**Moxibustion robot on a cart: product brief**

**Who needs it and why**
- Clinics and rehabilitation hospitals buy it through dealers in therapy equipment.
- Today a therapist holds burning moxa over the patient, breathes the smoke and judges the heat by eye.
- We want a robot arm on a cart that holds the moxa over a patient on a couch and cleans the smoke.

**Volume**
- 100 a year.

**Use**
- Burns standard moxa cylinders, 30 mm across, 35 mm long, with a 9 mm bore, the head's lip 30 to 50 mm above the skin.
- Distance and skin temperature are watched throughout.
- Reaches the far side of a couch 700 mm wide, with its top at 650 mm and 150 mm free beneath. Skin lies up to 250 mm above the couch.
- Arm payload 5 kg, treatment head included; every axis 180°/s.
- New moxa in under a minute, without tools. Ash is shed without a hand near the heat.

**Safety**
- No ember or ash over 1 mm may fall on the patient.
- At a stop or power cut the arm holds and sinks no more than 10 mm.
- IEC 60601-1, 9.4.2.3: stays upright under a 150 N push at deck height, arm loaded and stretched out, castors at their worst.
- Smoke is drawn off at the burner and filtered before it returns to the room.

**Limits**
- 115 kg at most; cart footprint within 850 x 1,050 mm, castors any way round.
- 230 V, 350 W, IEC 60320 C14 inlet.
- Arm sealed to IP54.
- Tool face ISO 9409-1-50-4-M6, for other heads later.

**Making it**
- We mill, turn, grind, weld, bend sheet, print nylon and assemble. Suppliers cast, forge, mould, extrude, form plastic sheet, coat, and populate circuit boards.

---

## How far, how high, how heavy

The highest skin is at 650 + 250 = 900 mm. Add a 40 mm gap, 156 mm of head below the tool face and 100 mm from tool face to wrist: the last wrist joint works at 1,196 mm. The shoulder axis is at 718 + 152 = 870 mm, so the wrist rises 326 mm.

With a 425 mm upper arm, a 395 mm forearm and a level 102 mm wrist link, the horizontal reach is √(820² − 326²) + 102 = 854 mm. Five axes place a plumb burner. The sixth turns the head, so that burner and hose clear the arm.

## Main choices

| Question | Chosen | Alternative | Why it loses |
|---|---|---|---|
| Arm's place | 76 mm off the cart's centre line, toward the couch | On the centre line | With a 20 mm gap the couch's far edge is 809 mm from the arm's axis; from the centre line it is 885 mm, reached only with the burner turned outward |
| Filter | In the cart, by hose | In the head | A box of 130 x 120 x 140 mm would hang over the patient |
| Hose route | Outside the arm | Through the joints | A 12 mm hose can't pass the wrists' 7.5 mm wire tubes |
| Ash | Shaken off in a port in the deck | Tray under the moxa | A tray blocks the heat |
| Reducers | Strain wave, 100:1, hollow | Planetary | 100:1 takes at least two stages, so a longer joint; 3 arcmin of play at the shoulder alone is 0.8 mm at 922 mm |

## Six joints from two modules

Three large and three small modules share one layout: output bearing, reducer, motor, brake, encoders and drive board round a wire tube that turns with the output. Motors at 3,000 rpm give 30 rpm, or 180°/s.

With the tool face down, the 5 kg load alone asks 5 x 9.81 x 0.922 = 45 N m at the shoulder. With the links, I estimate 105 N m.

| Axis | Worst holding torque, N m | Motor through gear | Gear rated / peak | Brake |
|---|---|---|---|---|
| Base | none on a level floor | 1.3 x 100 x 0.7 = 91 | 87 / 150 | 180 |
| Shoulder | about 105 | 91 | 87 / 150 | 180 |
| Elbow | about 45 | 91 | 87 / 150 | 180 |
| Wrist 1 | about 9 | 0.3 x 100 x 0.7 = 21 | 10 / 28 | 30 |
| Wrist 2 | about 5 | 21 | 10 / 28 | 30 |
| Wrist 3 | none with the load on its axis | 21 | 10 / 28 | 30 |

The wrist figures take the 5 kg at the tool face's centre; a load further out must be lighter. The shoulder is over its rating with 5 kg at full reach. With only the head and hose, about 2 kg, it bears 105 − 3 x 9.81 x 0.922 = 78 N m, so a treatment can be held.

The upper arm tube is 86 mm across, bored to 78 mm at its ends. At 105 N m its nominal stress is under 10 MPa, even through its screw holes. Ten M4 screws join each large seam. At 150 N m of twist each carries 150,000 / (48 x 10) = 310 N, and 105 N m of bending adds 2 x 105,000 / (48 x 10) = 440 N; it shears at about 4,800 N.

## Fire over a patient

The moxa stands on the igniter's rod and two pins. A gauze with 0.5 mm openings, on three 1 mm spokes, closes the cup below its glow. A laser distance sensor and an infrared thermometer look past the cup through slanted 13 mm holes.

The applicator hangs on a three-stud bayonet: turn it 10°, lower it 15 mm and it is free. Magnets draw it home and two ball plungers catch it. The igniter's contacts meet only when it is shut, and a 75 °C cut-out sits in the same circuit.

Each robot is to come with a second applicator, loaded cold, so that no hand reaches into a hot cup. The used one is taken off by its sleeve and set in a lidded steel pot, 120 mm across and 110 mm deep inside, which smothers what still glows. Neither second applicator nor pot is in the model yet. The sleeve's heat in the hand is to be tested.

At a stop or power cut the moxa burns on over the skin until someone takes the applicator off. How long skin bears that is to be worked out, and an alarm that needs no mains added, before release.

To shed ash, the arm dips the applicator through silicone petals in the deck. A 64 mm tube in the ash cup lifts the tail of the gauze flap, and a vibration motor shakes the ash into the tube.

## Smoke

Smoke rises through the chamber and a glass-fibre plug, then follows 3.4 m of 9 mm hose to fibre, HEPA and carbon filters. At 30 l/min the air runs at 7.9 m/s. The hose takes 0.038 x 3.4/0.009 x ½ x 1.2 x 7.9² ≈ 540 Pa of the blower's 1,280 Pa; what plug, filters and fittings take is to be worked out. A flow probe blocks lighting if the plug is tarred or the hose is off.

## A narrow cabinet that must not tip

The cabinet is 330 mm wide. The castors stand on ears of the base plate, 680 by 830 mm apart, and reach under the couch. The plate is ballast: 0.47 m² x 15 mm of steel is about 55 kg. A recess in its back edge, 150 mm wide and 25 mm deep, leaves room for the burner when the arm is lowered behind the cart.

The standard pushes as high as 1.5 m. I count the push there and the arm as level, which covers every pose. The worst push is toward the couch, wheels trailing inward. The cart (85 kg, acting 0.327 m inside the wheels) and the arm's base (5.8 kg) hold 273 + 15 N m. The stretched arm and load, 198 N acting 0.267 m beyond the wheels, take 53 N m. That leaves 235 / 1.5 = 157 N. Away from the couch the cart bears (251 + 21 − 33) / 1.5 = 159 N and at the back (309 + 8 − 77) / 1.5 = 160 N; the front bears more. With castors 565 by 780 mm apart and a plate of 47 kg, it would bear only (177 + 17 − 47) / 1.5 = 98 N.

The deck is one smooth skin. It slides on sideways past the arm, and a hatch closes the opening on the couch's side.

## What the main pieces are made of

| Pieces | Material | Process and what it asks |
|---|---|---|
| Housings, elbow | A356 | Sand cast; 300 housings of a size a year are few for a die. Seats milled afterwards |
| Caps, foot, collars, wrist adapter, tool flange, front and rear plates of the modules, wire tubes, port ring | 6061-T6 | Turned, so round |
| Arm tubes | 6061-T6 | Drawn tube; the ends are bored and drilled |
| Output flanges | 7075-T6 | Turned; carry the seam threads |
| Rotor shafts | 42CrMo4 | Turned, then ground on their seats |
| Head bracket | 6061-T6 | Milled from plate |
| Chamber, trap, hose tail, moxa cup | 6061-T6 | Turned, anodised against tar |
| Sleeve, chamber insulator | Phenolic laminate | Turned; keep heat from hand and bracket |
| Head covers, hose clamps, console rim, filter box | PA12 | Printed from powder; no tool for 100 sets |
| Top shell, hatch | ABS V0 | Vacuum formed, 3° draft, round edges, routed |
| End panels, doors | ABS V0 | Laser cut; ends bent hot |
| Frame | S235 | Laser cut and sawn, welded, powder coated |
| Ash cup | 304 | Spun |
| Petals | Silicone | Moulded |
| Cap gaskets | Silicone | Laser cut |

Bought: reducers, motors, brakes, bearings, encoders, controller, brake chopper, supply, screen, buttons, fan, filters, sensors, castors.

## Wires inside, hose outside

One power pair and one bus pair run from drive to drive through the wire tubes, tied on both sides of each joint so that no twist reaches a plug. The trunk is sized for 7 A in AWG18.

The hose is held by four saddles and a clip on the head. Free loops between them take the joints' travel, and a guide at the back of the cabinet lets it slide as the base turns.

## Assembly and service

1. Weld and coat the frame; fit castors, electrics and filter box.
2. Build each module: bearing, wire tube, gear cup and output flange from the output end, the rest from the cap end.
3. Join modules and links from the foot outward, threading the wires; close the caps.
4. Build the head on the tool flange.
5. Slide the top shell on, close the hatch, fit the port, close the panels and lay the hose.

A drive board comes out under its cap. The stator leaves with its plate, which bares the reducer's screws. The filter lid has two screws, behind the cabinet's panels.

## Check against the brief

| Target | Verdict |
|---|---|
| 100 a year | Not shown: hours and cost to be worked out, and suppliers found for spinning and laser cutting |
| Moxa size, 30 to 50 mm gap | Fits; heat on the skin to be tested |
| Distance and skin temperature watched | One sensor for each, aimed about 18 mm off the cup's axis; the hotter skin on it to be worked out, accuracy in smoke to be tested |
| Far side of couch | Met: 854 mm against 809 mm |
| Couch's free height | Met: base plate's top at 115 mm |
| 5 kg | Missed for continuous holding at full reach: 105 N m against 87 rated; within the 150 peak for short moves. Wrist 1 is near its rating even with the load's centre at the tool face |
| 180°/s | Met by motor and gear speed; missed when lifting at full reach, where the cap on the mains draw allows 180 x 299 / 471 = 114°/s at most with 5 kg, and 180 x 299 / 350 = 154°/s with only the head and hose |
| Moxa change, ash | No tools, and no hand sheds the ash; a cold applicator, still to be added, takes the hot one's place; the time for a change is to be tested |
| Embers over 1 mm | 0.5 mm gauze; ash on its rim could hold the flap ajar, so it needs a sensor; to be tested |
| Sink of 10 mm | About 5 mm estimated from rest; to be tested. Missed at full speed: 922 x 3.14 = 2,900 mm/s is 10 mm in 3.5 ms, before a brake closes; the controller must slow the arm over a patient, how far is to be worked out |
| 150 N push | Met at the deck: 235 / 0.802 = 293 N. Not shown at 1.5 m: 157 N is only 5% over, on partly estimated masses; weigh cart and arm, redo the sum, then test |
| Smoke | To be tested; air enters the sleeve at only about 0.1 m/s, where 0.25 to 0.5 m/s is usual: it needs a narrower mouth, or a wider hose and more air |
| 115 kg | Not shown: 110 kg is partly estimated, and a stronger shoulder adds to it; weigh the parts, and lighten those above the base plate if over |
| Footprint | Met: 844 x 994 mm with pedals outward |
| 350 W | Met by a cap in the controller, which slows the arm: it leaves arm and head at most 350 − 39 − 12 = 299 W. Uncapped, full load takes 7 A x 48 V = 336 for arm and head, igniter included, + fan 39 + screen 12 = 387 W, before the supplies' losses, and for seconds at a time the arm would draw up to 12 A x 48 V = 576 W. The draw in a treatment is to be tested |
| IP54 | Gaskets, bands and seals fitted; to be tested |
| C14 inlet, ISO tool face | Met: C14; four M6 on 50 mm, 31.5 mm pilot, 6 mm pin |

Weak spot, still open:
- The hose bends to about 20 mm radius at the end of the shoulder's travel, where 38 mm is usual. It will need replacing, so the loop or the shoulder's travel must change before release.

To be done next. The model below has none of it yet, and all three hold up its release:

1. The axes have no hard stops, and the controller alone keeps arm, head and cabinet apart. A separate safety monitor must follow all six axes together and cut the arm's power before any of these meet; the stopping distance is to be tested.
2. Give the shoulder a reducer and motor rated over 105 N m. That costs a third size of module, and its weight changes the tipping sum. Wrist 1 needs more than 10 N m too, as a real load's centre lies beyond the tool face: ask the buyer how far.
3. Lifting 5 kg at full reach and 180°/s takes 105 x 3.14 / 0.7 = 471 W, only the head and hose 78 x 3.14 / 0.7 = 350 W, and the cap leaves 299 W: which may give way there, the buyer's speed or wattage?

design.py (build123d, millimetres) builds the pieces and their assembly, and ends with product, the parts list, where each made piece names the folder of its shop programs. Its other words: bodies: what moves as one, the first standing still; joins: how the copies of a body hold; joints: a tree, each at 0 in the pose drawn; stops: copies that meet at the end of a range; couples: gears, screws, belts and cables; followers: pushed along until they touch; order: each copy with the way it comes from, and how far; show: about six seconds of the product at work; bends: pressed aside as the other moves; yearly: how many are made in a year; spec: the ratings, loads, sizes and flows of such a product; drives: what moves each axis; tools: tool points with their payload; harnesses: wires and cables with their ends, holds and runs, cut to length; tolerances: datums, sizes and fits that matter, by piece. Part 1 of 5:

FILE: design.py
"""Moxibustion robot: a six-axis 5 kg collaborative arm with a moxa head, on a cart that filters its smoke."""

import math
from functools import cache
from types import SimpleNamespace

from build123d import *


# ---------------------------------------------------------------- Axes and pose
FOOT_Z = 718  # mounting face above the floor
SHOULDER_RISE, UPPER_ARM, FOREARM, FLANGE_OUT = 152, 425, 395, 100
SWING, LIFT, BEND, PITCH, ROLL, SPIN = 4.5, 59.5, -88.5, 28, 82, -10
TRAVEL, ELBOW_TRAVEL, RATIO, SPEED = 175, 160, 100, 180

# ---------------------------------------------------------------- Threads, fits and edges
PITCHES = {2: 0.4, 2.5: 0.45, 3: 0.5, 4: 0.7, 5: 0.8, 6: 1, 8: 1.25, 10: 1, 12: 1, 16: 1.5, 24: 1.5}
CLEAR = {2: 2.4, 2.5: 2.9, 3: 3.4, 4: 4.5, 5: 5.5, 6: 6.6, 8: 9}
CAP_HEAD = {2: 3.8, 2.5: 4.5, 3: 5.5, 4: 7, 5: 8.5, 6: 10, 8: 13}
BUTTON_HEAD = {3: 5.7, 4: 7.6, 6: 10.5}
KEY = {2: 1.5, 2.5: 2, 3: 2.5, 4: 3, 5: 4, 6: 5, 8: 6}
SLIP, SPIGOT, TIGHT, BOND = 0.04, 0.08, 0.02, 0.06  # on the diameter: pilots, the links' spigots, press fits, bonded seats
LEAD, SUNK = 0.5, 0.3  # lead-in chamfers; countersunk heads under a round skin
PILOT_HOLE = 2.3  # for 2.9 thread-forming screws
RING_T, RING_W, RING_GROOVE = 0.8, 1.8, (0.6, 0.9)  # spiral retaining rings, and their grooves' depth and width
MARK_D, MARK_DEPTH = 3, 1.2  # drilled marks, by which the links are lined up
UP = (Align.CENTER, Align.CENTER, Align.MIN)
DOWN = (Align.CENTER, Align.CENTER, Align.MAX)
FLIP = Rot(180, 0, 0)


def facing(origin, z_dir, x_dir=(0, 0, 1)):
    return Location(Plane(origin, x_dir=x_dir, z_dir=z_dir))


def circle_of(d, angles, z, down=False):
    """Places on a bolt circle, looking up or down."""
    return [Rot(0, 0, a) * Pos(d / 2, 0, z) * (FLIP if down else Pos()) for a in angles]


def spaced(count, first=0):
    return [first + 360 * k / count for k in range(count)]


def around(d, angles, z):
    """Places on a round skin, looking outward."""
    return [Rot(0, 0, a) * facing((d / 2, 0, z), (1, 0, 0)) for a in angles]


def corners(dx, dy, z=0):
    return [Pos(sx * dx / 2, sy * dy / 2, z) for sx in (-1, 1) for sy in (-1, 1)]


def raised(places, by):
    return [p * Pos(0, 0, by) for p in places]


# ---------------------------------------------------------------- Joint modules
# A joint's z runs along its axis toward the cap, and its x along the branch. All sizes inside the housing
def joint(**sizes):
    j = SimpleNamespace(**sizes)
    j.nose = -j.reach + 1  # the housing's end, a slide ring away from the next link
    j.web_z = j.nose + j.roller_w
    j.inner_z = j.nose - 0.5  # the output bearing's inner ring stands proud of its outer one
    j.boss_z = j.inner_z + j.inner_w
    j.stub_d = j.roller_bore + 2
    j.shank_d = j.tube_d - j.tube_play  # the wire tube in its acetal bush, which closes when pressed in and warm
    j.hub_d, j.end_d, j.ring_seat = j.ball_bore - 1, j.ball_bore - 2, j.ball_bore - 3  # the shaft in the brake hub, the wave generator and the encoder ring
    j.carrier_d = j.stator_d + 2 * CARRIER_WALL
    j.front_z = j.spline_z + j.spline_w
    j.seal_top = j.front_z + j.seal_w + 0.3
    j.ball_z = j.seal_top + 1.2
    j.ball_top = j.ball_z + j.ball_w
    j.stack_z = j.ball_top + 3.5
    j.stack_top = j.stack_z + j.stack
    j.carrier_floor = j.stack_z - 0.5
    j.rear_ball_z = j.stack_top + 3
    j.seat_z = j.stack_top + j.end_turn + 2
    j.coil_roof = j.seat_z - 1.5
    j.brake_z = j.rear_ball_z + j.ball_w + 3
    j.encoder_z = j.brake_z + j.brake_h + 0.5
    j.ring_z = j.encoder_z - 1  # the shoulder under the motor encoder ring's hub
    j.shaft_top = j.encoder_z + 2
    j.encoder_top = j.encoder_z + 5
    j.board_z = j.brake_z + j.pillar
    j.board_top = j.board_z + BOARD
    j.flange_z = -j.reach - j.socket_depth
    j.recess_z = j.inner_z - j.flange_floor
    j.cap_z = j.rim_z + GASKET
    j.groove_d = j.branch_d - 2 * j.groove
    j.seam_thread = 3.5 * j.screw
    j.band_bore = round(j.groove_d * (1 - STRETCH) - 0.05, 1)
    j.sleeve_d = j.small_screw + 1.5
    j.branch = facing((j.branch_x, 0, 0), (1, 0, 0))
    j.seam_holes = around(j.groove_d - 2 * SUNK, spaced(j.seam_count, 180 / j.seam_count), -j.socket_depth / 2)
    j.mark = j.branch * around(j.branch_d, [j.mark_angle], -j.band_w - 2.5)[0]
    j.roller_holes = circle_of(j.roller_circle, spaced(j.roller_count, 180 / j.roller_count), j.web_z, down=True)
    j.output_holes = circle_of(j.output_circle, spaced(j.count), j.recess_z, down=True)
    j.cup_holes = circle_of(j.cup_circle, spaced(j.count, 180 / j.count), j.boss_z + j.boss_h)
    j.spline_holes = circle_of(j.spline_circle, spaced(j.spline_count), j.front_z + j.screw)
    j.pillar_holes = circle_of(j.pillar_circle, (68, -68, 158, -158), j.brake_z)
    j.brake_holes = circle_of(j.brake_circle, spaced(3, 60), j.brake_z)
    j.cap_holes = circle_of(j.cap_circle, spaced(4, 45), j.rim_z)
    j.board_screws = raised(j.pillar_holes[:2], j.pillar + BOARD) + raised(j.pillar_holes[2:], j.pillar + BOARD + HEAT_GAP + HEAT_PLATE)
    j.reader = Rot(0, 0, 45) * Pos(j.inner_ring_d / 2 + 2, 0, j.board_z)
    return j


BOARD, HEAT_GAP, HEAT_PLATE, LUG_FILLET, CAP_SKIN, CAP_CROWN, CARRIER_WALL = 1.6, 3, 1.5, 5.5, 2.3, 5, 1.5
ROLLER_SCREW, HEAD_GROOVE, SHAFT_FLAT, SPRING_GAP = 3, (8, 3.2), 0.5, 1.5  # the groove's width and depth
TONGUE_W, TONGUE_H, TONGUE_X, TIE_H = 8, 11, -2, 7  # the heat plate's tongue, which the trunk is tied to over the wire tube
# Soft pieces are drawn free: sleeves stop each cap with its gasket squeezed to GASKET, and a band's bore is STRETCH under its seat
GASKET, GASKET_FREE, PAD_FREE, STRETCH = 2.5, 3, 2.5, 0.02
LARGE = joint(
    name="Large", d=111, branch_d=109, reach=58, branch_x=73, rim_z=65, cap_top=84, cap_bevel=(9, 4), cap_sink=6.5,
    socket_d=96, socket_depth=12, pocket_d=88, pocket_x=47, band_d=110, band_w=12, groove=1.5, seam_count=10, mark_angle=0,
    room_d=104, cap_circle=98, lug_d=8.4, screw=4, small_screw=3, count=8,
    roller_bore=20, roller_d=85, roller_w=18, inner_w=16.5, roller_circle=79, roller_count=16, roller_thread=8, web_bore=66,
    output_circle=42, output_screw=8, output_thread=12, flange_floor=6, cup_circle=30, cup_screw=6, cup_thread=11,
    spline_z=-22, spline_d=85, spline_w=10, spline_circle=75, spline_count=16, cup_bore=61.4, boss_d=40, boss_h=3, cam_tight=0.04,
    tube_d=18, tube_play=0.12, tube_bore=15, tube_end=17, shaft_bore=20, ball_bore=25, ball_d=37, ball_w=7, ball_split=28.8, seal_d=32, seal_w=4, strip=0.4,
    stator_d=85, stator_bore=54, stack=14, end_turn=5, rotor_bore=30, brake_d=74, brake_h=14, brake_circle=67,
    inner_ring_d=30, outer_ring_d=44, pillar=23, pillar_circle=93, trunk_notch=(38, 22), motor_notch=(33, 14), board_notch=36,
    bridges=(-27, 0, 10),  # middle of the three half bridges, and their pitch
    loop_room=5, loop=36, motor_plug="VH", headers={"tube": (0, -21, 0), "branch": (26, 0, 90), "motor": (0, 26, 0), "brake": (0, -32, 0)})  # x, y, turn
SMALL = joint(
    name="Small", d=78, branch_d=76, reach=48, branch_x=54, rim_z=50, cap_top=69, cap_bevel=(7, 3), cap_sink=5,
    socket_d=66, socket_depth=10, pocket_d=60, pocket_x=29.5, band_d=76, band_w=10.5, groove=1.5, seam_count=8, mark_angle=90,
    room_d=72, cap_circle=69, lug_d=7, screw=3, small_screw=2.5, count=6,
    roller_bore=11, roller_d=55, roller_w=16, inner_w=13.5, roller_circle=49, roller_count=8, roller_thread=7, web_bore=38,
    output_circle=23, output_screw=4, output_thread=8, flange_floor=6, cup_circle=17, cup_screw=4, cup_thread=7,
    spline_z=-19, spline_d=50, spline_w=6, spline_circle=44, spline_count=8, cup_bore=34.6, boss_d=23, boss_h=2.4, cam_tight=0.03,
    tube_d=9.5, tube_play=0.06, tube_bore=7.5, tube_end=9, shaft_bore=12, ball_bore=17, ball_d=26, ball_w=5, ball_split=19.9, seal_d=23, seal_w=3, strip=0.3,
    stator_d=52, stator_bore=32, stack=10, end_turn=4, rotor_bore=21, brake_d=46, brake_h=11, brake_circle=40,
    inner_ring_d=22, outer_ring_d=32, pillar=20, pillar_circle=62, trunk_notch=(24, 16), motor_notch=(19, 10), board_notch=25,
    bridges=(-17, 0, 7), loop_room=6, loop=29, motor_plug="XH", headers={"tube": (0, -14, 0), "branch": (17, -1, 90), "motor": (0, 18, 0), "brake": (0, -23, 0)})

# ---------------------------------------------------------------- Links
FOOT_D, FOOT_T, FOOT_H = 149, 10, SHOULDER_RISE - LARGE.reach  # the foot stands under the deck
FOOT_CIRCLE, FOOT_DOWEL_HOLE = 132, 8.3
FOOT_BOLTS, FOOT_DOWELS = circle_of(FOOT_CIRCLE, spaced(4), FOOT_T), circle_of(FOOT_CIRCLE, spaced(2, 20), 0)
SOCKET_ANGLE, BASE_SOCKET_FACE, TOOL_SOCKET_FACE = -130, 22, 15
BASE_SOCKET = Rot(0, 0, SOCKET_ANGLE) * facing((LARGE.branch_d / 2 - 1.5, 0, 40), (1, 0, 0))
SIDESTEP = LARGE.branch_x + LARGE.reach
WRIST_STEP = SMALL.branch_x + SMALL.reach
COLLAR_H, LAP = 18, 24  # the cone, and a spigot's length in its tube
ELBOW_X, ADAPTER_H = 62, 13
ADAPTER_MARK = around(SMALL.branch_d, [170], ADAPTER_H - 3)[0]
LABEL_SIZE, LABEL_T, LABEL_Z = (60, 88), 0.2, 28  # the blank rating plate on the upper arm
TAIL_D, TAIL_BORE, BARB_D = 10.5, 7.5, 11.7  # hose tails for the silicone hose inside the corrugated sheath
HOSE_D, CLAMP_W, CLAMP_T, KEEPER_L, KEEPER_T, KEEPER_HOLES = 19, 20, 4, 36, 4.5, [Pos(x, 0, 2) for x in (-13.5, 13.5)]
WAIST_R, KEEPER_FLARE = 7, 3  # saddle and keeper grip the hose at a waist, and flare out so that it can lean toward its loop
ELBOW_CLAMP_TURN = -30  # the forearm's first saddle stands aside, so that the loop stays open as the elbow folds
UPPER = SimpleNamespace(d=86, bore=77, seat=78, screw=4, start=LARGE.branch_x + COLLAR_H, length=UPPER_ARM - 2 * (LARGE.branch_x + COLLAR_H))
FORE = SimpleNamespace(d=76, bore=69, seat=70, screw=3, start=ELBOW_X, length=FOREARM - SMALL.branch_x - ADAPTER_H - ELBOW_X)
for tube in (UPPER, FORE):  # the tubes' screws lie under the hose clamps
    tube.ends = (LAP / 2, tube.length - LAP / 2)
    tube.holes = [p for z in tube.ends for p in around(tube.d - 2 * SUNK, spaced(8, 22.5), z)]
    tube.hose = tube.d / 2 + 18
    tube.lugs = [facing((s * (tube.d / 2 + 8), -5, 0), (0, -1, 0)) for s in (-1, 1)]
    tube.keeper = facing((0, tube.hose + HOSE_D / 2, 0), (0, 1, 0), (1, 0, 0))
FORE_TIE = facing((0.4 - FORE.bore / 2, 0, LAP + 15), (1, 0, 0))  # inside the tube, where the elbow's twist ends
ELBOW_ROWS = [((54.5, 59), (-54.5, 59), 10.5), ((53.5, 54.5), (-52, 33), 6), ((52.5, 50), (-42, 7), 5), ((52.5, 45.5), (-23, -15), 5),
              ((54, 41.5), (2, -30), 5), ((56.5, 39), (30, -36.5), 5), ((60, 38), (60, -38), 8.5)]  # inner point, outer point, wall

# Tool flange ISO 9409-1-50-4-M6; its face is z = 0 of the head
FLANGE_H = FLANGE_OUT - SMALL.reach
FLANGE_D, FLANGE_RECESS, FLANGE_RECESS_DEPTH, FLANGE_FLOOR = 63, 31.5, 6, 14
FLANGE_BOLTS = circle_of(50, spaced(4, 45), 0, down=True)
FLANGE_DOWEL = circle_of(50, [0], 0, down=True)
TOOL_SOCKET = facing((SMALL.branch_d / 2 - 1, 0, 28), (1, 0, 0))
FLANGE_MARK = around(SMALL.branch_d, [-80], FLANGE_H - SMALL.band_w - 2.5)[0]
TOOL_HEADERS = {"tube": (-4, 0), "socket": (11.5, 0)}
TRUNK_POST, TRUNK_POST_M, TRUNK_POST_H, TRUNK_POST_STUD = Pos(4, 0, FLANGE_FLOOR), 2.5, 32, 4  # the trunk is tied to it, so that no twist reaches the plug
TOOL_BOARD_D, TOOL_PILLARS, SHORT_PILLAR = 56, circle_of(47, (90, 180, 270), FLANGE_FLOOR), 5

# ---------------------------------------------------------------- Head
TOWER_X, TOWER_R, NOSE_R, SKIN = 121, 52, 44, 2.5
HEAD_TOP, DOME_TOP, BELLY_TOP, BELLY_Z, BELLY_X, TOWER_Z, SLEEVE_Z = 36, 83, -9, -50, 61, -73, -156
TOWER = Pos(TOWER_X, 0, 0)
# Bracket, burner, trap, sensors and board are inside the head
BRACKET_T, BRACKET_INSET, PILOT_H = 5, 5, 3
INSULATOR_T, INSULATOR_PILOT, INSULATOR_BORE = 5, 44, 36
CHAMBER_D, CHAMBER_TOP, CHAMBER_LID, FLUE_D = 68, -BRACKET_T - INSULATOR_T, 2, 38
# The cup's tapered collar leads the applicator in before its studs do; inside it, a gutter takes the tar from the chamber's drip edge
CUP_RIM, CUP_COLLAR, CUP_SEAT, DRIP_D, DRIP_Z, DRIP_H = 60, 15, TOWER_Z - 10, 45, TOWER_Z + 12, 4
GUTTER_D, GUTTER_W, GUTTER_TOP, GUTTER_DEPTH = 52, 6, TOWER_Z + 9, 8
CUP_D, CUP_BORE, CUP_Z, SLEEVE_BORE, SLEEVE_LEDGE = 40, 32, -148, 87, CUP_SEAT - 3
# The ash screen is a flap under the cup's mouth. A spring hinge holds it shut, until the striker in the ash cup lifts its tail
SCREEN_BORE, SCREEN_TOP, SCREEN_T, GAUZE_T, FLAP_TAIL, FLAP_OPEN = 34, CUP_Z + 1, 0.8, 0.25, 40, 65
HINGE_FLAT, HINGE_W, HINGE_H, LEAF_T, KNUCKLE_D, KNUCKLE_W, HINGE_PIN = CUP_D / 2 - 0.5, 12, 19, 1, 5, 5, 2
FLAP = Rot(0, 0, -45) * Pos(0, 0, CUP_Z)
FLAP_PIN = facing((HINGE_FLAT + LEAF_T + KNUCKLE_D / 2 + 0.2, 0, KNUCKLE_D / 2), (0, -1, 0))
HINGE_SCREWS = [facing((HINGE_FLAT, 0, z), (1, 0, 0)) for z in (9, 16)]
# The moxa stands on the igniter's rod and two pins, and sinks onto them as its ash is shaken off: only gauze lies between its glow and the skin
MOXA_D, MOXA_BORE, MOXA_H, MOXA_Z = 30, 9, 35, CUP_Z + 9.5
IGNITER_ANGLE, *PIN_ANGLES = spaced(3, 28)
ROD_D, PIN_D, PIN_L = 4.6, 2, 12
MOXA_PINS = around(CUP_D, PIN_ANGLES, MOXA_Z - PIN_D / 2)
# A band of gauze lies in a groove over the vents. A wire clip snaps into two of them, and keeps the moxa under them however the head leans
VENT_D, VENT_Z, VENT_GROOVE_D, VENT_GROOVE_W = 6, CUP_SEAT - 8, CUP_D - 1, 12
CUP_VENTS = around(CUP_D, spaced(8), VENT_Z)
MOXA_CLIP_D, MOXA_CLIP_R, MOXA_CLIP_LEAN, MOXA_CLIP_BARB, MOXA_CLIP_FREE = 1, 2.5, 15, 0.7, 4  # free, each leg stands that many degrees wider
CUP_SCREW, CUP_THREAD = (around(d, [180], CUP_SEAT + 3)[0] for d in (SLEEVE_BORE, CUP_RIM))
CHAMBER_SCREWS, CHAMBER_THREAD = circle_of(57, spaced(4, 45), 0), 11.5
# The applicator hangs on a bayonet of three unevenly spaced studs; the magnets draw it home, and two ball plungers catch it there
BAYONET_D, BAYONET_T, BAYONET_TURN, STUD_ANGLES, KEYHOLE_D, KEYHOLE_MOUTH = 87, 5.8, 10, (95, 252, 335), 7.6, 9
MAGNET_POCKET, MAGNET_H, DIMPLE = 8.1, 3, 1.65
MAGNETS, STUDS, PLUNGERS = (circle_of(BAYONET_D, angles, TOWER_Z) for angles in (spaced(6), STUD_ANGLES, spaced(2, 136)))
KEYHOLES = [Rot(0, 0, BAYONET_TURN) * stud * FLIP for stud in STUDS]
# The igniter lies in the cup under the moxa. Spring contacts feed it only while the bayonet is shut
IGNITER_THREAD, IGNITER_PITCH, CUP_WALL, CONTACT_SIZE, PAD_H, LEAD_HOLE = 6, 0.75, (CUP_D - CUP_BORE) / 2, (12, 6.4), 5, 12
IGNITER, CONTACT = around(CUP_D, [IGNITER_ANGLE], MOXA_Z - ROD_D / 2)[0], circle_of(79, [IGNITER_ANGLE], TOWER_Z)[0] * Rot(0, 0, 90)
THERMOSTAT = circle_of(84, [78], TOWER_Z + BAYONET_T)[0]  # among the magnets, it opens the igniter's feed at 75 C
SHAKER_D, SHAKER_H, SHAKER_SCREWS = 30, 55, circle_of(56, (90, 270), 4)  # over the burner; it runs while the applicator stands in the ash port with its flap open
SHELL_SCREWS = [Pos(x, s * y, 0) for x, y in ((66, 38), (148, 31)) for s in (-1, 1)]  # through the bracket into the shell
DOME_SCREWS = [facing((128, s * 47, 45), (0, s, 0)) for s in (-1, 1)]
DOME_VENT, BELLY_PROUD, BELLY_PILLAR, HOSE_HOLE = TOWER * facing((1 - TOWER_R, 0, 47), (-1, 0, 0)), 0.6, 40, 24
BELLY_SCREWS, HOSE_ENTRY = [Pos(20, s * 31, BELLY_Z - BELLY_PROUD) * FLIP for s in (-1, 1)], facing((-NOSE_R, 0, -32), (-1, 0, 0))
# Both sensors look down sight holes drilled on their own axes, and past the cup: 40 mm under the lip they meet the skin 18 mm from its axis
SENSOR_X, SENSOR_Y, SENSOR_LEAN, SENSOR_THREAD, SIGHT_D = 75, 24.5, 10, 8, 13
SENSOR_AIM = math.degrees(math.atan2(SENSOR_Y, TOWER_X - SENSOR_X))
SENSORS = [Pos(SENSOR_X, s * SENSOR_Y, -BRACKET_T) * Rot(0, 0, -s * SENSOR_AIM) * Rot(0, -SENSOR_LEAN, 0) * Pos(0, 0, -1.9) for s in (-1, 1)]
SIGHTS = [TOWER.inverse() * p * Pos(0, 0, (TOWER_Z - p.position.Z) / math.cos(math.radians(SENSOR_LEAN))) for p in SENSORS]
HEAD_BOARD, HEAD_BOARD_SIZE, HEAD_BOARD_HOLES = Pos(76, 0, 0), (38, 63), corners(30, 55)
HEAD_HEADERS = {"tool": (13, -13.5), "distance": (-11, -15), "thermometer": (-11, 15), "igniter": (13, 17), "shaker": (13, 3.5)}
HEAD_TIE = Pos(109, 36, 0)
BRACKET_TAPS = [Pos(p.position.X, p.position.Y) for p in (*BELLY_SCREWS, *(HEAD_BOARD * p for p in HEAD_BOARD_HOLES), *(TOWER * p for p in SHAKER_SCREWS))]
HOSE_CLIP = Rot(0, 0, 246) * facing((NOSE_R + 1, 0, 28), (1, 0, 0), (0, 1, 0))
CLIP_HOLES, CLIP_RISE, CLIP_PILOT, CLIP_LEAN = [Pos(x, 0, 2) for x in (-15.5, 15.5)], 12, 1.7, 55
CLIP_EYE = Rot(0, 0, -CLIP_LEAN) * Pos(0, 0, CLIP_RISE)  # it leans, so that the hose lies down as the head turns under the wrist
CLIP_FINGER, CLIP_TIE = ((-20, 0, 2), (-50, -20, 27)), Location(Plane((-39, -20, 34), z_dir=(-0.71, 0.14, 0.69)))  # tied to a finger behind it, the hose runs back level
TRAP_THREAD, TRAP_NECK, TRAP_THROAT, TRAP_FACE, TRAP_D, TRAP_L, TRAP_FLATS = 16, 12, 10, 25, 24, 83, (22, 12, 37)  # the flats: across, width, middle
TRAP_BELL, TRAP_ROOM, TAIL_THREAD, TAIL_NECK, TAIL_GRIP, TAIL_BARB = 28, 35, 24, 10, (29, 14), 16
RELIEF_W, RELIEF_DEPTH, WAD_D, WAD_L, WAD_SEAT = 2.5, 1.15, 18, 28, 8
TRAP_BORE, TAIL_END = TAIL_THREAD - PITCHES[TAIL_THREAD], TAIL_GRIP[1] + TAIL_BARB
TRAP_PORT = facing((-FLUE_D / 2 - TRAP_NECK, 0, HOSE_ENTRY.position.Z), (-1, 0, 0))

# ---------------------------------------------------------------- Cart: x from its centre line, y from the arm's axis
CART = Pos(-76, 0, 0)
HALF, NOSE_Y, SEAM_Z, DECK_Z, WALL, DRAFT = 165, -495, 540, 802, 3, 3
EDGE_R, FALL_Y, FALL_R = 62, -345, 155  # the deck's edge, and its fall toward the console
CONSOLE_TILT, DISH, TAPE = 20, 7, 0.15
CONSOLE = Pos(0, -520, 775) * Rot(CONSOLE_TILT, 0, 0)
# The rim's section, as half width, half length and height of full ovals: up from the bezel, over the crest, round the lip and in again under it
RIM_ROWS = [(106, 84, -4.8), (111, 88, -4.2), (116, 92, -1.8), (121, 95.5, 0.4), (126, 100, 1), (132.4, 106.4, -1.6), (135, 109, -8), (132.4, 106.4, -14.4), (130, 103, -16.3)]
RIM_INSIDE = [(129, 102, -13.5), (130.5, 104.3, -12.2), (132, 106, -8), (130.3, 104.3, -3.8), (126, 100, -2), (121, 94, -3.4), (114, 84, TAPE - DISH)]
NECK, NECK_Y, NECK_R = (125, 94), 2, 6  # the pedestal under the rim is set back, so that the lip stands furthest out over its scooped front
SCOOP_R, SCOOP_BACK, SCOOP_Z, SCOOP_SLOPE = 163, 135, 690, 0.42  # the scoop runs out on the cabinet's wall, along a line that falls to the front
GULLY_W, GULLY_ROWS = 16, [((21, -419, 785), (0, 3, 10)), ((57, -421, 784), (1, 3, 10)), ((91, -429, 780), (2, 2, 10)),
                           ((115, -437, 769), (6, 0, 8)), ((132, -442, 749), (7, -2, 6))]  # its floor: place, and the way it looks
BEZEL, GLASS, WINDOW = (102, 80), (89, 66), (169, 104, 6)  # the window takes a 7 inch panel of 165 x 100 in its case
PORT, PORT_D, PORT_HOLE, PORT_SEAT, PORT_BORE, PORT_T, PORT_LEDGE = Pos(-32, -264, DECK_Z + 1), 176, 148, 134, 122, 3.5, -1
STOP_BUTTON = Pos(-131, -460, 756) * Rot(0, 0, -6) * Rot(0, -62, 0)
POWER_BUTTON = Pos(-136.5, -505, 735) * Rot(0, 0, 9) * Rot(0, -70, 0)
STOP_HOLE, POWER_HOLE, STOP_FACE = 22.3, 19.2, (29, 0.9)  # IEC 60947-5-1 22 mm mounting hole, on a spot face
# The hose slides through a guide at the back of the top shell, and draws what the base's turn needs from a bow behind the cabinet
HOOD_GUIDE = Rot(0, 0, 122) * Pos(HALF, 0, SEAM_Z) * Rot(0, -DRAFT, 0) * facing((0.05, 0, 175), (1, 0, 0), (0, 1, 0)) * Rot(0, 0, 15)
GUIDE_BORE, GUIDE_D, GUIDE_L, GUIDE_RISE, GUIDE_FOOT, GUIDE_HOLES = 26, 38, 40, 20, (14, 60), [Pos(0, y, 3) for y in (-25, 25)]
# Everything under the top shell
BACKING_DEPTH, RIVET_NUT_D, RIVET_NUT_HEAD = 8.5, 6, 7
CASTOR_H, WHEEL_D, TRAIL = 100, 75, 26
BASE_W, BASE_T, BASE_TOP, EAR_R, PEDAL = 460, 15, CASTOR_H + 15, 45, 80
# The castors stand on ears, furthest out under the couch: with 5 kg at full reach the cart bears 150 N on every side, up to 1.5 m (IEC 60601-1, 9.4.2.3)
CASTOR_X, CASTOR_Y = (-315, 365), (NOSE_Y / 2 - 415, NOSE_Y / 2 + 415)
CASTORS = [Pos(x, y, CASTOR_H) for x in CASTOR_X for y in CASTOR_Y]
CASTOR_HOLES = corners(46, 46)
RECESS_X, RECESS_W, RECESS_DEPTH = 235, 150, 25  # in the base plate's back edge, for the burner when the arm is lowered behind the cart
COLUMN, COLUMN_WALL, ARM_PLATE_T = 100, 4, 15
TRAY_Z, TRAY_T, PANEL_R = 534, 3, HALF - WALL
TRAY_WINDOW, TRAY_BAR, TRAY_BAR_Y = (240, 225, 40), 30, -332
POST, POST_WALL, PANEL_LEG = (25, 50), 2, 40
POSTS = [Pos(s * (PANEL_R - POST[0] / 2), y, BASE_TOP) * Rot(0, 0, 90 - 90 * s) for s in (-1, 1) for y in (-PANEL_LEG, NOSE_Y + PANEL_LEG)]
PANEL_EDGE, PANEL_HOLE, PANEL_ROWS, PANEL_H = 13, 5, (50, 370), SEAM_Z - BASE_TOP - 2
POST_HOLES = [facing((POST[0] / 2, s * PANEL_EDGE, z + 1), (1, 0, 0)) for s in (-1, 1) for z in PANEL_ROWS]
DOOR_L = -NOSE_Y - 2 * PANEL_LEG
BLOCK_SIZE, BLOCK_IN = (22, 20, 24), 12
BLOCKS = [Pos(0, y, TRAY_Z + TRAY_T) * Rot(0, 0, a) * Pos(PANEL_R - BLOCK_IN, 0, 0) for y in (-110, -390) for a in (0, 180)]
BLOCKS += [Pos(0, 0, TRAY_Z + TRAY_T) * Rot(0, 0, a) * Pos(PANEL_R - BLOCK_IN - 0.3, 0, 0) for a in (50, 130, 3, 22)]
INLET_PLATE, INLET_PLATE_SIZE = facing((0, 152, BASE_TOP), (0, 1, 0), (-1, 0, 0)), (80, 170, 3)
INLET_Y, INLET_CUT, ELBOW_Y, ELBOW_TAIL = 45, (27.5, 47.5), 115, facing((0, 0, 30), (-1, 0, 0))
FILTER_BOX, BOX_SIZE, BOX_WALL = Pos(-20, -150, BASE_TOP), (130, 120, 140), 3
FOAM, FOAM_FREE, BAND, BAND_FREE, BAND_W, LID_T = 2, 3, 3, 4, 8, 4  # the lid's gasket and the filter's edge band, squeezed and as drawn
LID_Z = BOX_SIZE[2] + FOAM
BOX_FEET, LID_SCREWS = corners(146, 90, 5), [Pos(s * 71, 0, LID_Z) for s in (-1, 1)]
FAN, FAN_HOLES, FAN_EYE, FAN_LUG = facing((0, -BOX_SIZE[1] / 2, 70), (0, -1, 0), (1, 0, 0)), circle_of(105, spaced(2, 135), 0), 60, 3
FILTERS = {"mat": (38, 12), "hepa": (0, 36), "carbon": (-31, 20)}  # middle along y, thickness
FAN_MOUTH, DUCT, DUCT_SIZE, EXHAUST_D = 52, Pos(-71, -76.5, 0), (37, 35, 61), 30
# All the air passes a probe in the duct: the controller lights the moxa only while the flow is neither too small (wad, fan) nor too large (hose off)
PROBE_D, PROBE_L, PROBE_PAD, PROBE_SCREWS = 8, 30, (34, 16, 6), [Pos(s * 12, 0, 2) for s in (-1, 1)]
PROBE = DUCT * facing((0, -DUCT_SIZE[1] / 2 - PROBE_PAD[2], 12), (0, -1, 0), (1, 0, 0))
CONTROLLER, CONTROLLER_SIZE, CONTROLLER_FEET = Pos(0, -440, BASE_TOP), (245, 180, 90), corners(200, 196, 2)
SUPPLY, SUPPLY_SIZE, SUPPLY_FEET = Pos(105, -215, BASE_TOP), (40, 100, 90), [Pos(0, s * 57, 2) for s in (-1, 1)]
CHOPPER, CHOPPER_SIZE, CHOPPER_FEET = Pos(0, -290, BASE_TOP) * Rot(0, 0, 90), (50, 90, 40), [Pos(0, s * 52, 2) for s in (-1, 1)]
EARTH_HOLE, EARTH_WASHER_T, EARTH_COLLAR, EARTH_LUGS = Pos(-50, 80, BASE_TOP), 0.6, 4, 1.6  # a nut clamps two ring lugs on the stud's collar
EARTH_STUD = EARTH_HOLE * Pos(0, 0, EARTH_WASHER_T)
# Terminal blocks and sockets on top of the three units: x, y, length
CONTROLLER_PORTS = {"mains": (70, 70, 24), "outlet": (102, 70, 24), "arm": (20, 70, 24), "buttons": (-70, 50, 27), "network": (-20, 50, 17), "draught": (-105, 70, 15)}
SUPPLY_PORTS, PORT_H = {"mains": (0, -38, 24), "fan": (0, 0, 14), "screen": (0, 30, 14)}, 10
CHOPPER_PORTS = {"in": (0, 25, 24), "arm": (0, -25, 24)}
ARM_AXIS, POST_FACE = CART.inverse(), PANEL_R - POST[0]
# Tie mounts, and what each is stuck to; the cable runs along their x
CART_TIES = {"inlet": (Pos(-15, 10, BASE_TOP) * Rot(0, 0, 90), "Base plate-1"), "floor": (Pos(73, -130, BASE_TOP) * Rot(0, 0, 90), "Base plate-1"),
             "column": (facing((60, -COLUMN / 2, 400), (0, -1, 0)), "Column-1"), "screen": (facing((POST_FACE, -445, 440), (-1, 0, 0)), "Post-4"),
             "network": (facing((-POST_FACE, -443, 440), (1, 0, 0)), "Post-2"), "buttons": (facing((-POST_FACE, -467, 440), (1, 0, 0)), "Post-2"),
             "foot": (ARM_AXIS * Rot(0, 0, SOCKET_ANGLE) * Pos(0, 28, FOOT_Z), "Arm plate-1")}


# ================================================================ Sketches and cutters
def half_section(*points):
    """Half the section of a round piece, from corners (diameter, z) or (diameter, z, chamfer)."""
    flat, outline = [Vector(p[0] / 2, p[1]) for p in points], []
    for k, (p, at) in enumerate(zip(points, flat)):
        outline += [at + (to - at).normalized() * p[2] for to in (flat[k - 1], flat[(k + 1) % len(flat)])] if len(p) > 2 else [at]
    with BuildSketch(Plane.XZ) as sketch:
        with BuildLine():
            Polyline(*outline, close=True)
        make_face()
    return sketch.sketch


def ring_section(bore, d, z, width, edge=0.0):
    return half_section(*[(*p, edge) if edge else p for p in ((bore, z), (d, z), (d, z + width), (bore, z + width))])


def ring(bore, d, z, width, edge=0.0):
    with BuildPart() as part:
        revolve(ring_section(bore, d, z, width, edge), Axis.Z)
    return part.part


def drill_depth(d, depth):
    return depth + 2 * PITCHES[d]


@cache
def tapped(d, depth):
    """A blind thread with its tap hole, down from z = 0."""
    core, end = d - PITCHES[d], -drill_depth(d, depth)
    with BuildPart() as cutter:
        revolve(half_section((0, 0), (d, 0), (d, -depth), (core, -depth), (core, end), (0, end - 0.3 * core)), Axis.Z)
    return cutter.part


@cache
def countersunk(d, depth):
    """The hole for an ISO 10642 head whose top lies at z = 0."""
    head = 2.24 * d
    with BuildPart() as cutter:
        revolve(half_section((0, 0.5), (head + 1, 0.5), (CLEAR[d], (CLEAR[d] - head) / 2), (CLEAR[d], -depth), (0, -depth)), Axis.Z)
    return cutter.part


def ring_groove(bore, z):
    """The section of a retaining ring's groove in a bore, up from z."""
    depth, width = RING_GROOVE
    return ring_section(bore - 1, bore + 2 * depth, z, width)


def retaining_ring(bore, z):
    """A flat spiral ring without lugs; its two turns are drawn as one"""
    d = bore + 2 * RING_GROOVE[0]
    with BuildPart() as part:
        revolve(ring_section(d - 2 * RING_W, d, z, RING_T), Axis.Z, 345)
    return part.part


def socket_cutter(j):
    """A link's mouth at z = 0: the bore for an output flange, the band's seat and the ring of screws."""
    with BuildPart() as cutter:
        revolve(half_section((0, 0), (j.socket_d + 2 * LEAD, 0), (j.socket_d, -LEAD), (j.socket_d, -j.socket_depth), (0, -j.socket_depth)), Axis.Z)
        revolve(ring_section(j.groove_d, j.branch_d + 4, -j.band_w, j.band_w), Axis.Z)
        with Locations(*j.seam_holes):
            add(countersunk(j.screw, 7))
    return cutter.part


def room_outline(j, inset=0.0):
    """The room under the cap, between the four lugs of its screws."""
    with BuildSketch() as room:
        Circle(j.room_d / 2 - inset)
        with PolarLocations(j.cap_circle / 2, 4, 45):
            Circle(j.lug_d / 2 + inset, mode=Mode.SUBTRACT)
        fillet([v for v in room.vertices() if abs(v.Y) > 1], LUG_FILLET - inset)
    return room.sketch


def notch(start, width, angle):
    """A wire notch with a round end, open outward from the radius start."""
    with BuildSketch() as slot:
        with PolarLocations(start + 30, 1, angle):
            SlotOverall(60, width)
    return slot.sketch


def oval(a, b, n=3.0, count=48):
    """Points on a full oval, from its back round by the left."""
    ways = [(math.cos(t), math.sin(t)) for t in (math.radians(d) for d in spaced(count, 90))]
    return [Vector(a * c, b * s) / (abs(c) ** n + abs(s) ** n) ** (1 / n) for c, s in ways]


def closed_curve(points):
    return Wire(Edge.make_spline(points, periodic=True, parameters=list(range(len(points) + 1))))


def cushion(a, b):
    """The screen's outline: four flat arcs with round corners."""
    x, y = 0.9 * a, 0.87 * b
    with BuildSketch() as outline:
        with BuildLine():
            for s in (1, -1):
                ThreePointArc((s * x, -s * y), (s * a, 0), (s * x, s * y))
                ThreePointArc((s * x, s * y), (0, s * b), (-s * x, s * y))
        make_face()
        fillet(outline.vertices(), 0.55 * b)
    return outline.sketch


# ================================================================ Made pieces of a joint
def housing_skin(j):
    """The cast outside: a barrel and its branch, blended."""
    with BuildPart() as skin:
        with Locations((0, 0, j.nose)):
            Cylinder(j.d / 2, j.rim_z - j.nose, align=UP, rotation=(0, 0, 180))
        with Locations(j.branch):
            Cylinder(j.branch_d / 2, j.branch_x, align=DOWN)
        fillet([e for e in skin.edges() if e.geom_type not in (GeomType.LINE, GeomType.CIRCLE)], 5)
    return skin.part


def housing(j):
    with BuildPart() as part:
        add(housing_skin(j))
        # Seats of the output bearing, the circular spline and the rear plate's skirt
        revolve(half_section((0, j.nose), (j.roller_d + 2 * LEAD, j.nose), (j.roller_d, j.nose + LEAD), (j.roller_d, j.web_z), (j.web_bore, j.web_z),
                             (j.web_bore, j.spline_z), (j.spline_d, j.spline_z), (j.spline_d, j.carrier_floor), (j.carrier_d, j.carrier_floor),
                             (j.carrier_d, j.seat_z - LEAD), (j.carrier_d + 2 * LEAD, j.seat_z), (0, j.seat_z)), Axis.Z, mode=Mode.SUBTRACT)
        extrude(Pos(0, 0, j.seat_z) * room_outline(j), j.rim_z - j.seat_z, mode=Mode.SUBTRACT)
        # The branch's pocket opens into the room: the wires' way
        with Locations(j.branch):
            Cylinder(j.pocket_d / 2, j.branch_x - j.pocket_x, align=DOWN, mode=Mode.SUBTRACT)
            add(socket_cutter(j), mode=Mode.SUBTRACT)
        with Locations(*j.roller_holes):
            add(tapped(ROLLER_SCREW, j.roller_thread), mode=Mode.SUBTRACT)
        with Locations(j.mark):
            Hole(MARK_D / 2, MARK_DEPTH)
        with Locations(*raised(j.spline_holes, -j.screw - j.spline_w)):
            Cylinder(j.screw / 2, j.spline_z - j.web_z, align=DOWN, mode=Mode.SUBTRACT)
        with Locations(*raised(j.pillar_holes, j.seat_z - j.brake_z), *j.cap_holes):
            add(tapped(j.small_screw, 3 * j.small_screw), mode=Mode.SUBTRACT)
    return part.part


def cap_blank(j):
    run, drop = j.cap_bevel
    inner = j.cap_circle - j.lug_d - 2
    with BuildPart() as part:
        revolve(half_section((0, j.cap_top - 0.8), (j.d - 2 * run, j.cap_top), (j.d, j.cap_top - drop), (j.d, j.cap_z, 0.3), (inner, j.cap_z),
                             (inner, j.cap_top - CAP_SKIN), (0, j.cap_top - CAP_SKIN)), Axis.Z)
    return part.part


def cap(j):
    with BuildPart() as part:
        add(cap_blank(j))
        extrude(Pos(0, 0, j.cap_z) * room_outline(j), j.cap_top - CAP_CROWN - j.cap_z, mode=Mode.SUBTRACT)
        with Locations(*raised(j.cap_holes, j.cap_top - j.rim_z)):
            CounterBoreHole(CLEAR[j.small_screw] / 2, j.small_screw, j.cap_sink)
    return part.part


def cap_gasket(j):
    with BuildPart() as part:
        with BuildSketch():
            Circle(j.d / 2)
            add(room_outline(j), mode=Mode.SUBTRACT)
            with PolarLocations(j.cap_circle / 2, 4, 45):
                Circle(j.sleeve_d / 2, mode=Mode.SUBTRACT)
        extrude(amount=GASKET_FREE)
    return part.part


def seam_band(j):
    return ring(j.band_bore, j.band_d, -j.band_w, j.band_w)


def slide_ring(j):
    return ring(j.socket_d + 0.4, j.branch_d - 2, 0, 0.8)


def output_flange_blank(j):
    spigot, recess = j.socket_d - SPIGOT, j.output_circle + CAP_HEAD[j.output_screw] + 3
    with BuildPart() as part:
        revolve(half_section((j.stub_d, j.recess_z), (recess, j.recess_z), (recess, j.flange_z, LEAD), (spigot, j.flange_z, LEAD), (spigot, j.inner_z),
                             (j.stub_d, j.inner_z, LEAD)), Axis.Z)
    return part.part


def output_flange(j):
    """The heads of the output bearing's screws run in its groove."""
    width, depth = HEAD_GROOVE
    with BuildPart() as part:
        add(output_flange_blank(j))
        revolve(ring_section(j.roller_circle - width, j.roller_circle + width, j.inner_z - depth, depth), Axis.Z, mode=Mode.SUBTRACT)
        with Locations(*[Pos(0, 0, -j.reach) * p for p in j.seam_holes]):
            add(tapped(j.screw, j.seam_thread), mode=Mode.SUBTRACT)
        with Locations(*j.output_holes):
            Hole(CLEAR[j.output_screw] / 2)
    return part.part


def wire_tube(j):
    """Pressed into the output bearing up to its shoulder, it centres the output flange on one side and the flexspline on the other."""
    stub, seat, pilot, end = j.stub_d - TIGHT, j.roller_bore + 1.5 * TIGHT, j.roller_bore - TIGHT, j.tube_end + 1.5 * TIGHT
    shank, boss_top, shoulder, top = j.shank_d, j.boss_z + j.boss_h, j.encoder_top - 2.5, j.encoder_top + 1
    with BuildPart() as part:
        revolve(half_section((j.tube_bore, j.recess_z, 1), (stub, j.recess_z, LEAD), (stub, j.inner_z), (seat, j.inner_z), (seat, j.boss_z - 2), (pilot, j.boss_z - 1),
                             (pilot, boss_top - 0.7), (shank, boss_top - 0.1), (shank, shoulder), (end, shoulder), (end, top, 0.3), (j.tube_bore, top, 0.3)), Axis.Z)
    return part.part


def shaft_seats(j):
    """Diameter, start and end of the ground seats: wave generator, bearing, rotor, bearing, brake hub and encoder ring."""
    journal = j.ball_bore + TIGHT / 2
    return [(j.end_d + j.cam_tight, j.spline_z, j.front_z - 1), (journal, j.front_z - 1, j.ball_top), (j.rotor_bore - BOND, j.stack_z - 0.5, j.stack_top + 1),
            (journal, j.rear_ball_z, j.brake_z + 0.5), (j.hub_d - SLIP, j.brake_z + 0.5, j.ring_z), (j.ring_seat + 1.5 * TIGHT, j.ring_z, j.shaft_top)]


def hub_bore(j, play=0.0):
    """The round with two flats by which the shaft drives the brake disc."""
    with BuildSketch() as bore:
        Circle(j.hub_d / 2)
        Rectangle(j.hub_d - 2 * SHAFT_FLAT - play, j.hub_d, mode=Mode.INTERSECT)
    return bore.sketch


def rotor_shaft_blank(j, stock=0.0):
    (front, journal, seat, _, hub, rear), shoulder, edge = (d + stock for d, _, _ in shaft_seats(j)), j.ball_bore + 2.5, 0.3 + stock / 2
    with BuildPart() as part:
        revolve(half_section((j.shaft_bore, j.spline_z, 0.3), (front, j.spline_z, edge), (front, j.front_z - 1), (journal, j.front_z - 1, edge),
                             (journal, j.ball_top), (shoulder, j.ball_top), (shoulder, j.stack_z - 2), (j.rotor_bore + 3, j.stack_z - 2),
                             (j.rotor_bore + 3, j.stack_z - 0.5), (seat, j.stack_z - 0.5), (seat, j.stack_top + 1, edge), (shoulder, j.stack_top + 1),
                             (shoulder, j.rear_ball_z), (journal, j.rear_ball_z), (journal, j.brake_z - 0.5), (hub, j.brake_z + 0.5),
                             (hub, j.ring_z, edge), (rear, j.ring_z), (rear, j.shaft_top, edge), (j.shaft_bore, j.shaft_top, 0.3)), Axis.Z)
    return part.part


def rotor_shaft(j):
    with BuildPart() as part:
        add(rotor_shaft_blank(j))
        with BuildSketch(Plane.XY.offset(j.brake_z + 0.6)):
            Circle(j.ball_bore / 2)
            add(hub_bore(j, SLIP), mode=Mode.SUBTRACT)
        extrude(amount=j.ring_z - j.brake_z, mode=Mode.SUBTRACT)
    return part.part


def front_plate_blank(j):
    hub, rim, top = j.ball_d + j.ball_w, j.front_z + j.screw, j.ball_top + 2
    with BuildPart() as part:
        revolve(half_section((j.seal_d, j.front_z, 0.3), (j.spline_d - SLIP, j.front_z, LEAD), (j.spline_d - SLIP, rim, 0.3), (hub, rim), (hub, top, LEAD),
                             (j.ball_d - TIGHT / 2, top, 0.3), (j.ball_d - TIGHT / 2, j.ball_z), (j.seal_d - 1.5, j.ball_z), (j.seal_d - 1.5, j.seal_top), (j.seal_d, j.seal_top)), Axis.Z)
    return part.part


def front_plate(j):
    """Its shoulder and a retaining ring locate the front bearing, which takes the wave generator's thrust both ways.
    The seal goes in from the gear's side, last, so that a sleeve can back the bearing's inner ring while the shaft is pressed in."""
    with BuildPart() as part:
        add(front_plate_blank(j))
        revolve(ring_groove(j.ball_d, j.ball_top + RING_T - RING_GROOVE[1]), Axis.Z, mode=Mode.SUBTRACT)
        with Locations(*j.spline_holes):
            Hole(CLEAR[j.screw] / 2)
    return part.part


def rear_plate_outline(j):
    with BuildSketch() as outline:
        add(room_outline(j, 1))
        add([notch(*j.trunk_notch, 0), notch(*j.motor_notch, 90)], mode=Mode.SUBTRACT)
    return outline.sketch


def coil_room(j):
    """Inner and outer diameter of the rear plate's recess for the stator's end turns."""
    return j.ball_d + j.ball_w, j.stator_d - 1.5


def rear_plate_blank(j):
    (_, coils), skirt, lip = coil_room(j), j.carrier_d - SLIP, j.rear_ball_z + j.ball_w + SPRING_GAP
    with BuildPart() as part:
        revolve(half_section((j.ball_d + TIGHT, j.rear_ball_z, LEAD), (coils, j.rear_ball_z), (coils, j.stack_top), (j.stator_d, j.stack_top), (j.stator_d, j.stack_z, 0.3),
                             (skirt, j.stack_z, LEAD), (skirt, j.seat_z), (j.room_d - 1, j.seat_z), (j.room_d - 1, j.brake_z), (j.seal_d - 1, j.brake_z),
                             (j.seal_d - 1, lip), (j.ball_d + TIGHT, lip)), Axis.Z)
    return part.part


def rear_plate(j):
    """The stator is bonded in its skirt and comes out with it, which bares the reducer's screws."""
    with BuildPart() as part:
        add(rear_plate_blank(j))
        revolve(ring_section(*coil_room(j), j.rear_ball_z, j.coil_roof - j.rear_ball_z), Axis.Z, mode=Mode.SUBTRACT)
        with BuildSketch(Plane.XY.offset(j.coil_roof - LEAD)):
            Circle(j.room_d / 2)
            add(rear_plate_outline(j), mode=Mode.SUBTRACT)
        extrude(amount=j.brake_z, mode=Mode.SUBTRACT)
        with Locations(*j.pillar_holes):
            Hole(CLEAR[j.small_screw] / 2)
        with Locations(*j.brake_holes):
            Hole(j.small_screw / 2)
    return part.part


def drive_board(j):
    with BuildPart() as part:
        with BuildSketch():
            add(room_outline(j, 1))
            add([notch(*j.trunk_notch, 0), notch(j.board_notch, j.motor_notch[1], 90), notch(j.board_notch + 3, 8, -90)], mode=Mode.SUBTRACT)
            Circle(j.tube_d / 2, mode=Mode.SUBTRACT)
        extrude(amount=BOARD)
        with Locations(*raised(j.pillar_holes, BOARD - j.brake_z)):
            Hole(j.small_screw / 2 + 0.2)
    return part.part


def heat_plate_outline(j, tip):
    """The plate over the bridges, with its tongue laid flat as far as x = tip."""
    x, y, pitch = j.bridges
    with BuildSketch() as plate:
        with Locations((x + 1.1 * pitch, y)):
            Rectangle(j.d, 4.8 * pitch, align=(Align.MAX, Align.CENTER))
        Circle(j.room_d / 2 - 1, mode=Mode.INTERSECT)
        fillet(plate.vertices(), 2)
        with Locations((tip, 0)):
            Rectangle(tip - x, TONGUE_W, align=(Align.MAX, Align.CENTER))
        with Locations(*raised(j.pillar_holes[2:], -j.brake_z)):
            Circle(CLEAR[j.small_screw] / 2, mode=Mode.SUBTRACT)
    return plate.sketch


def tie_notches():
    with BuildSketch() as notches:
        with GridLocations(0, TONGUE_W, 1, 2):
            RectangleRounded(3, 3, 0.5)
    return notches.sketch


def heat_plate(j):
    bend_x, bend_z = TONGUE_X - 2 * HEAT_PLATE, 2 * HEAT_PLATE
    with BuildPart() as part:
        extrude(heat_plate_outline(j, bend_x), HEAT_PLATE)
        revolve(part.faces().sort_by(Axis.X)[-1], Axis((bend_x, 0, bend_z), (0, -1, 0)), 90)
        extrude(part.faces().sort_by(Axis.Z)[-1], TONGUE_H - bend_z)
        extrude(facing((TONGUE_X, 0, TIE_H), (-1, 0, 0)) * tie_notches(), HEAT_PLATE, mode=Mode.SUBTRACT)
    return part.part


def make_large_housing():
    return housing(LARGE)


def make_small_housing():
    return housing(SMALL)


def make_large_cap():
    return cap(LARGE)


def make_small_cap():
    return cap(SMALL)


def make_large_cap_gasket():
    return cap_gasket(LARGE)


def make_small_cap_gasket():
    return cap_gasket(SMALL)


def make_large_seam_band():
    return seam_band(LARGE)


def make_small_seam_band():
    return seam_band(SMALL)


def make_large_slide_ring():
    return slide_ring(LARGE)


def make_small_slide_ring():
    return slide_ring(SMALL)


def make_large_output_flange():
    return output_flange(LARGE)


def make_small_output_flange():
    return output_flange(SMALL)


def make_large_wire_tube():
    return wire_tube(LARGE)


def make_small_wire_tube():
    return wire_tube(SMALL)


def make_large_rotor_shaft():
    return rotor_shaft(LARGE)


def make_small_rotor_shaft():
    return rotor_shaft(SMALL)


def make_large_front_plate():
    return front_plate(LARGE)

def make_small_front_plate():
    return front_plate(SMALL)


def make_large_rear_plate():
    return rear_plate(LARGE)


def make_small_rear_plate():
    return rear_plate(SMALL)


def make_large_drive_board():
    return drive_board(LARGE)


def make_small_drive_board():
    return drive_board(SMALL)


def make_large_heat_plate():
    return heat_plate(LARGE)


def make_small_heat_plate():
    return heat_plate(SMALL)


# ================================================================ Bought parts of a joint
def raceway(j, play, start, end):
    """The parting of the crossed roller bearing's rings; the rollers count with the inner one."""
    d, middle, half = j.web_bore + play, j.inner_z + j.inner_w / 2, j.inner_w / 6
    return [(d, start), (d, middle - half), (d + 2 * half, middle), (d, middle + half), (d, end)]


def roller_outer(j):
    with BuildPart() as part:
        revolve(half_section(*raceway(j, 0.1, j.nose, j.web_z), (j.roller_d, j.web_z, LEAD), (j.roller_d, j.nose, 0.2)), Axis.Z)
        with Locations(*j.roller_holes):
            Hole(CLEAR[ROLLER_SCREW] / 2)
    return part.part


def inner_threads(j):
    """Size, mouths and depth of the inner ring's two circles of threads: for the output flange, and for the flexspline."""
    return [(j.output_screw, raised(j.output_holes, -j.flange_floor), j.output_thread), (j.cup_screw, raised(j.cup_holes, -j.boss_h), j.cup_thread)]


def roller_inner(j):
    """Sizes and bolt circles of the reducers' own output bearings, CSG-25 and CSG-14."""
    with BuildPart() as part:
        revolve(half_section(*raceway(j, 0, j.inner_z, j.boss_z), (j.roller_bore, j.boss_z, 0.3), (j.roller_bore, j.inner_z, 0.3)), Axis.Z)
        for d, places, depth in inner_threads(j):
            with Locations(*places):
                Cylinder(d / 2, depth, align=DOWN, mode=Mode.SUBTRACT)
    return part.part


def flexspline(j):
    """Boss, bore and bolt circle of the size 25 and size 14 cups; a thin diaphragm joins the boss to the wall."""
    floor, lip = j.boss_z + j.boss_h, j.front_z - 0.5
    with BuildPart() as part:
        revolve(half_section((j.roller_bore, j.boss_z, 0.3), (j.boss_d, j.boss_z), (j.boss_d, floor - 1), (j.cup_bore + 1, floor - 1), (j.cup_bore + 1, j.spline_z),
                             (j.cup_bore + 2.4, j.spline_z), (j.cup_bore + 2.4, lip), (j.cup_bore, lip), (j.cup_bore, floor - 0.5), (j.boss_d, floor - 0.5),
                             (j.boss_d, floor), (j.roller_bore, floor)), Axis.Z)
        with Locations(*j.cup_holes):
            Hole(CLEAR[j.cup_screw] / 2)
    return part.part


def circular_spline(j):
    with BuildPart() as part:
        revolve(ring_section(j.cup_bore + 2.6, j.spline_d - TIGHT, j.spline_z, j.spline_w, 0.3), Axis.Z)
        with Locations(*j.spline_holes):
            Hole(CLEAR[j.screw] / 2)
    return part.part


def wave_generator(j):
    """The cam in its thin ball bearing; the oval is drawn round"""
    ball, top = j.cup_bore / 10, j.front_z - 1
    track = j.cup_bore - 1.5 * ball
    with BuildPart() as part:
        revolve(ring_section(j.end_d, j.cup_bore - 0.1, j.spline_z, top - j.spline_z, 0.3), Axis.Z)
        with BuildSketch(Plane.XY.offset(j.spline_z), Plane.XY.offset(top - 1.5)):
            Circle(track / 2 + 0.4 * ball)
            Circle(track / 2 - 0.4 * ball, mode=Mode.SUBTRACT)
            with PolarLocations(track / 2, 21):
                Circle(ball / 2, mode=Mode.SUBTRACT)
        extrude(amount=1.5, mode=Mode.SUBTRACT)
    return part.part


def stator(j):
    """An 18-slot stack with its coils' end turns."""
    inner, outer = j.stator_bore / 2 + 1, j.stator_d / 2 - 1.5
    with BuildPart() as part:
        revolve(ring_section(j.stator_bore, j.stator_d - BOND, j.stack_z, j.stack), Axis.Z)
        with BuildSketch(Plane.XY.offset(j.stack_z - j.end_turn)):
            with PolarLocations((inner + outer) / 2, 18, 90):
                Rectangle(outer - inner, 0.32 * inner)
        extrude(amount=j.stack + 2 * j.end_turn)
    return part.part
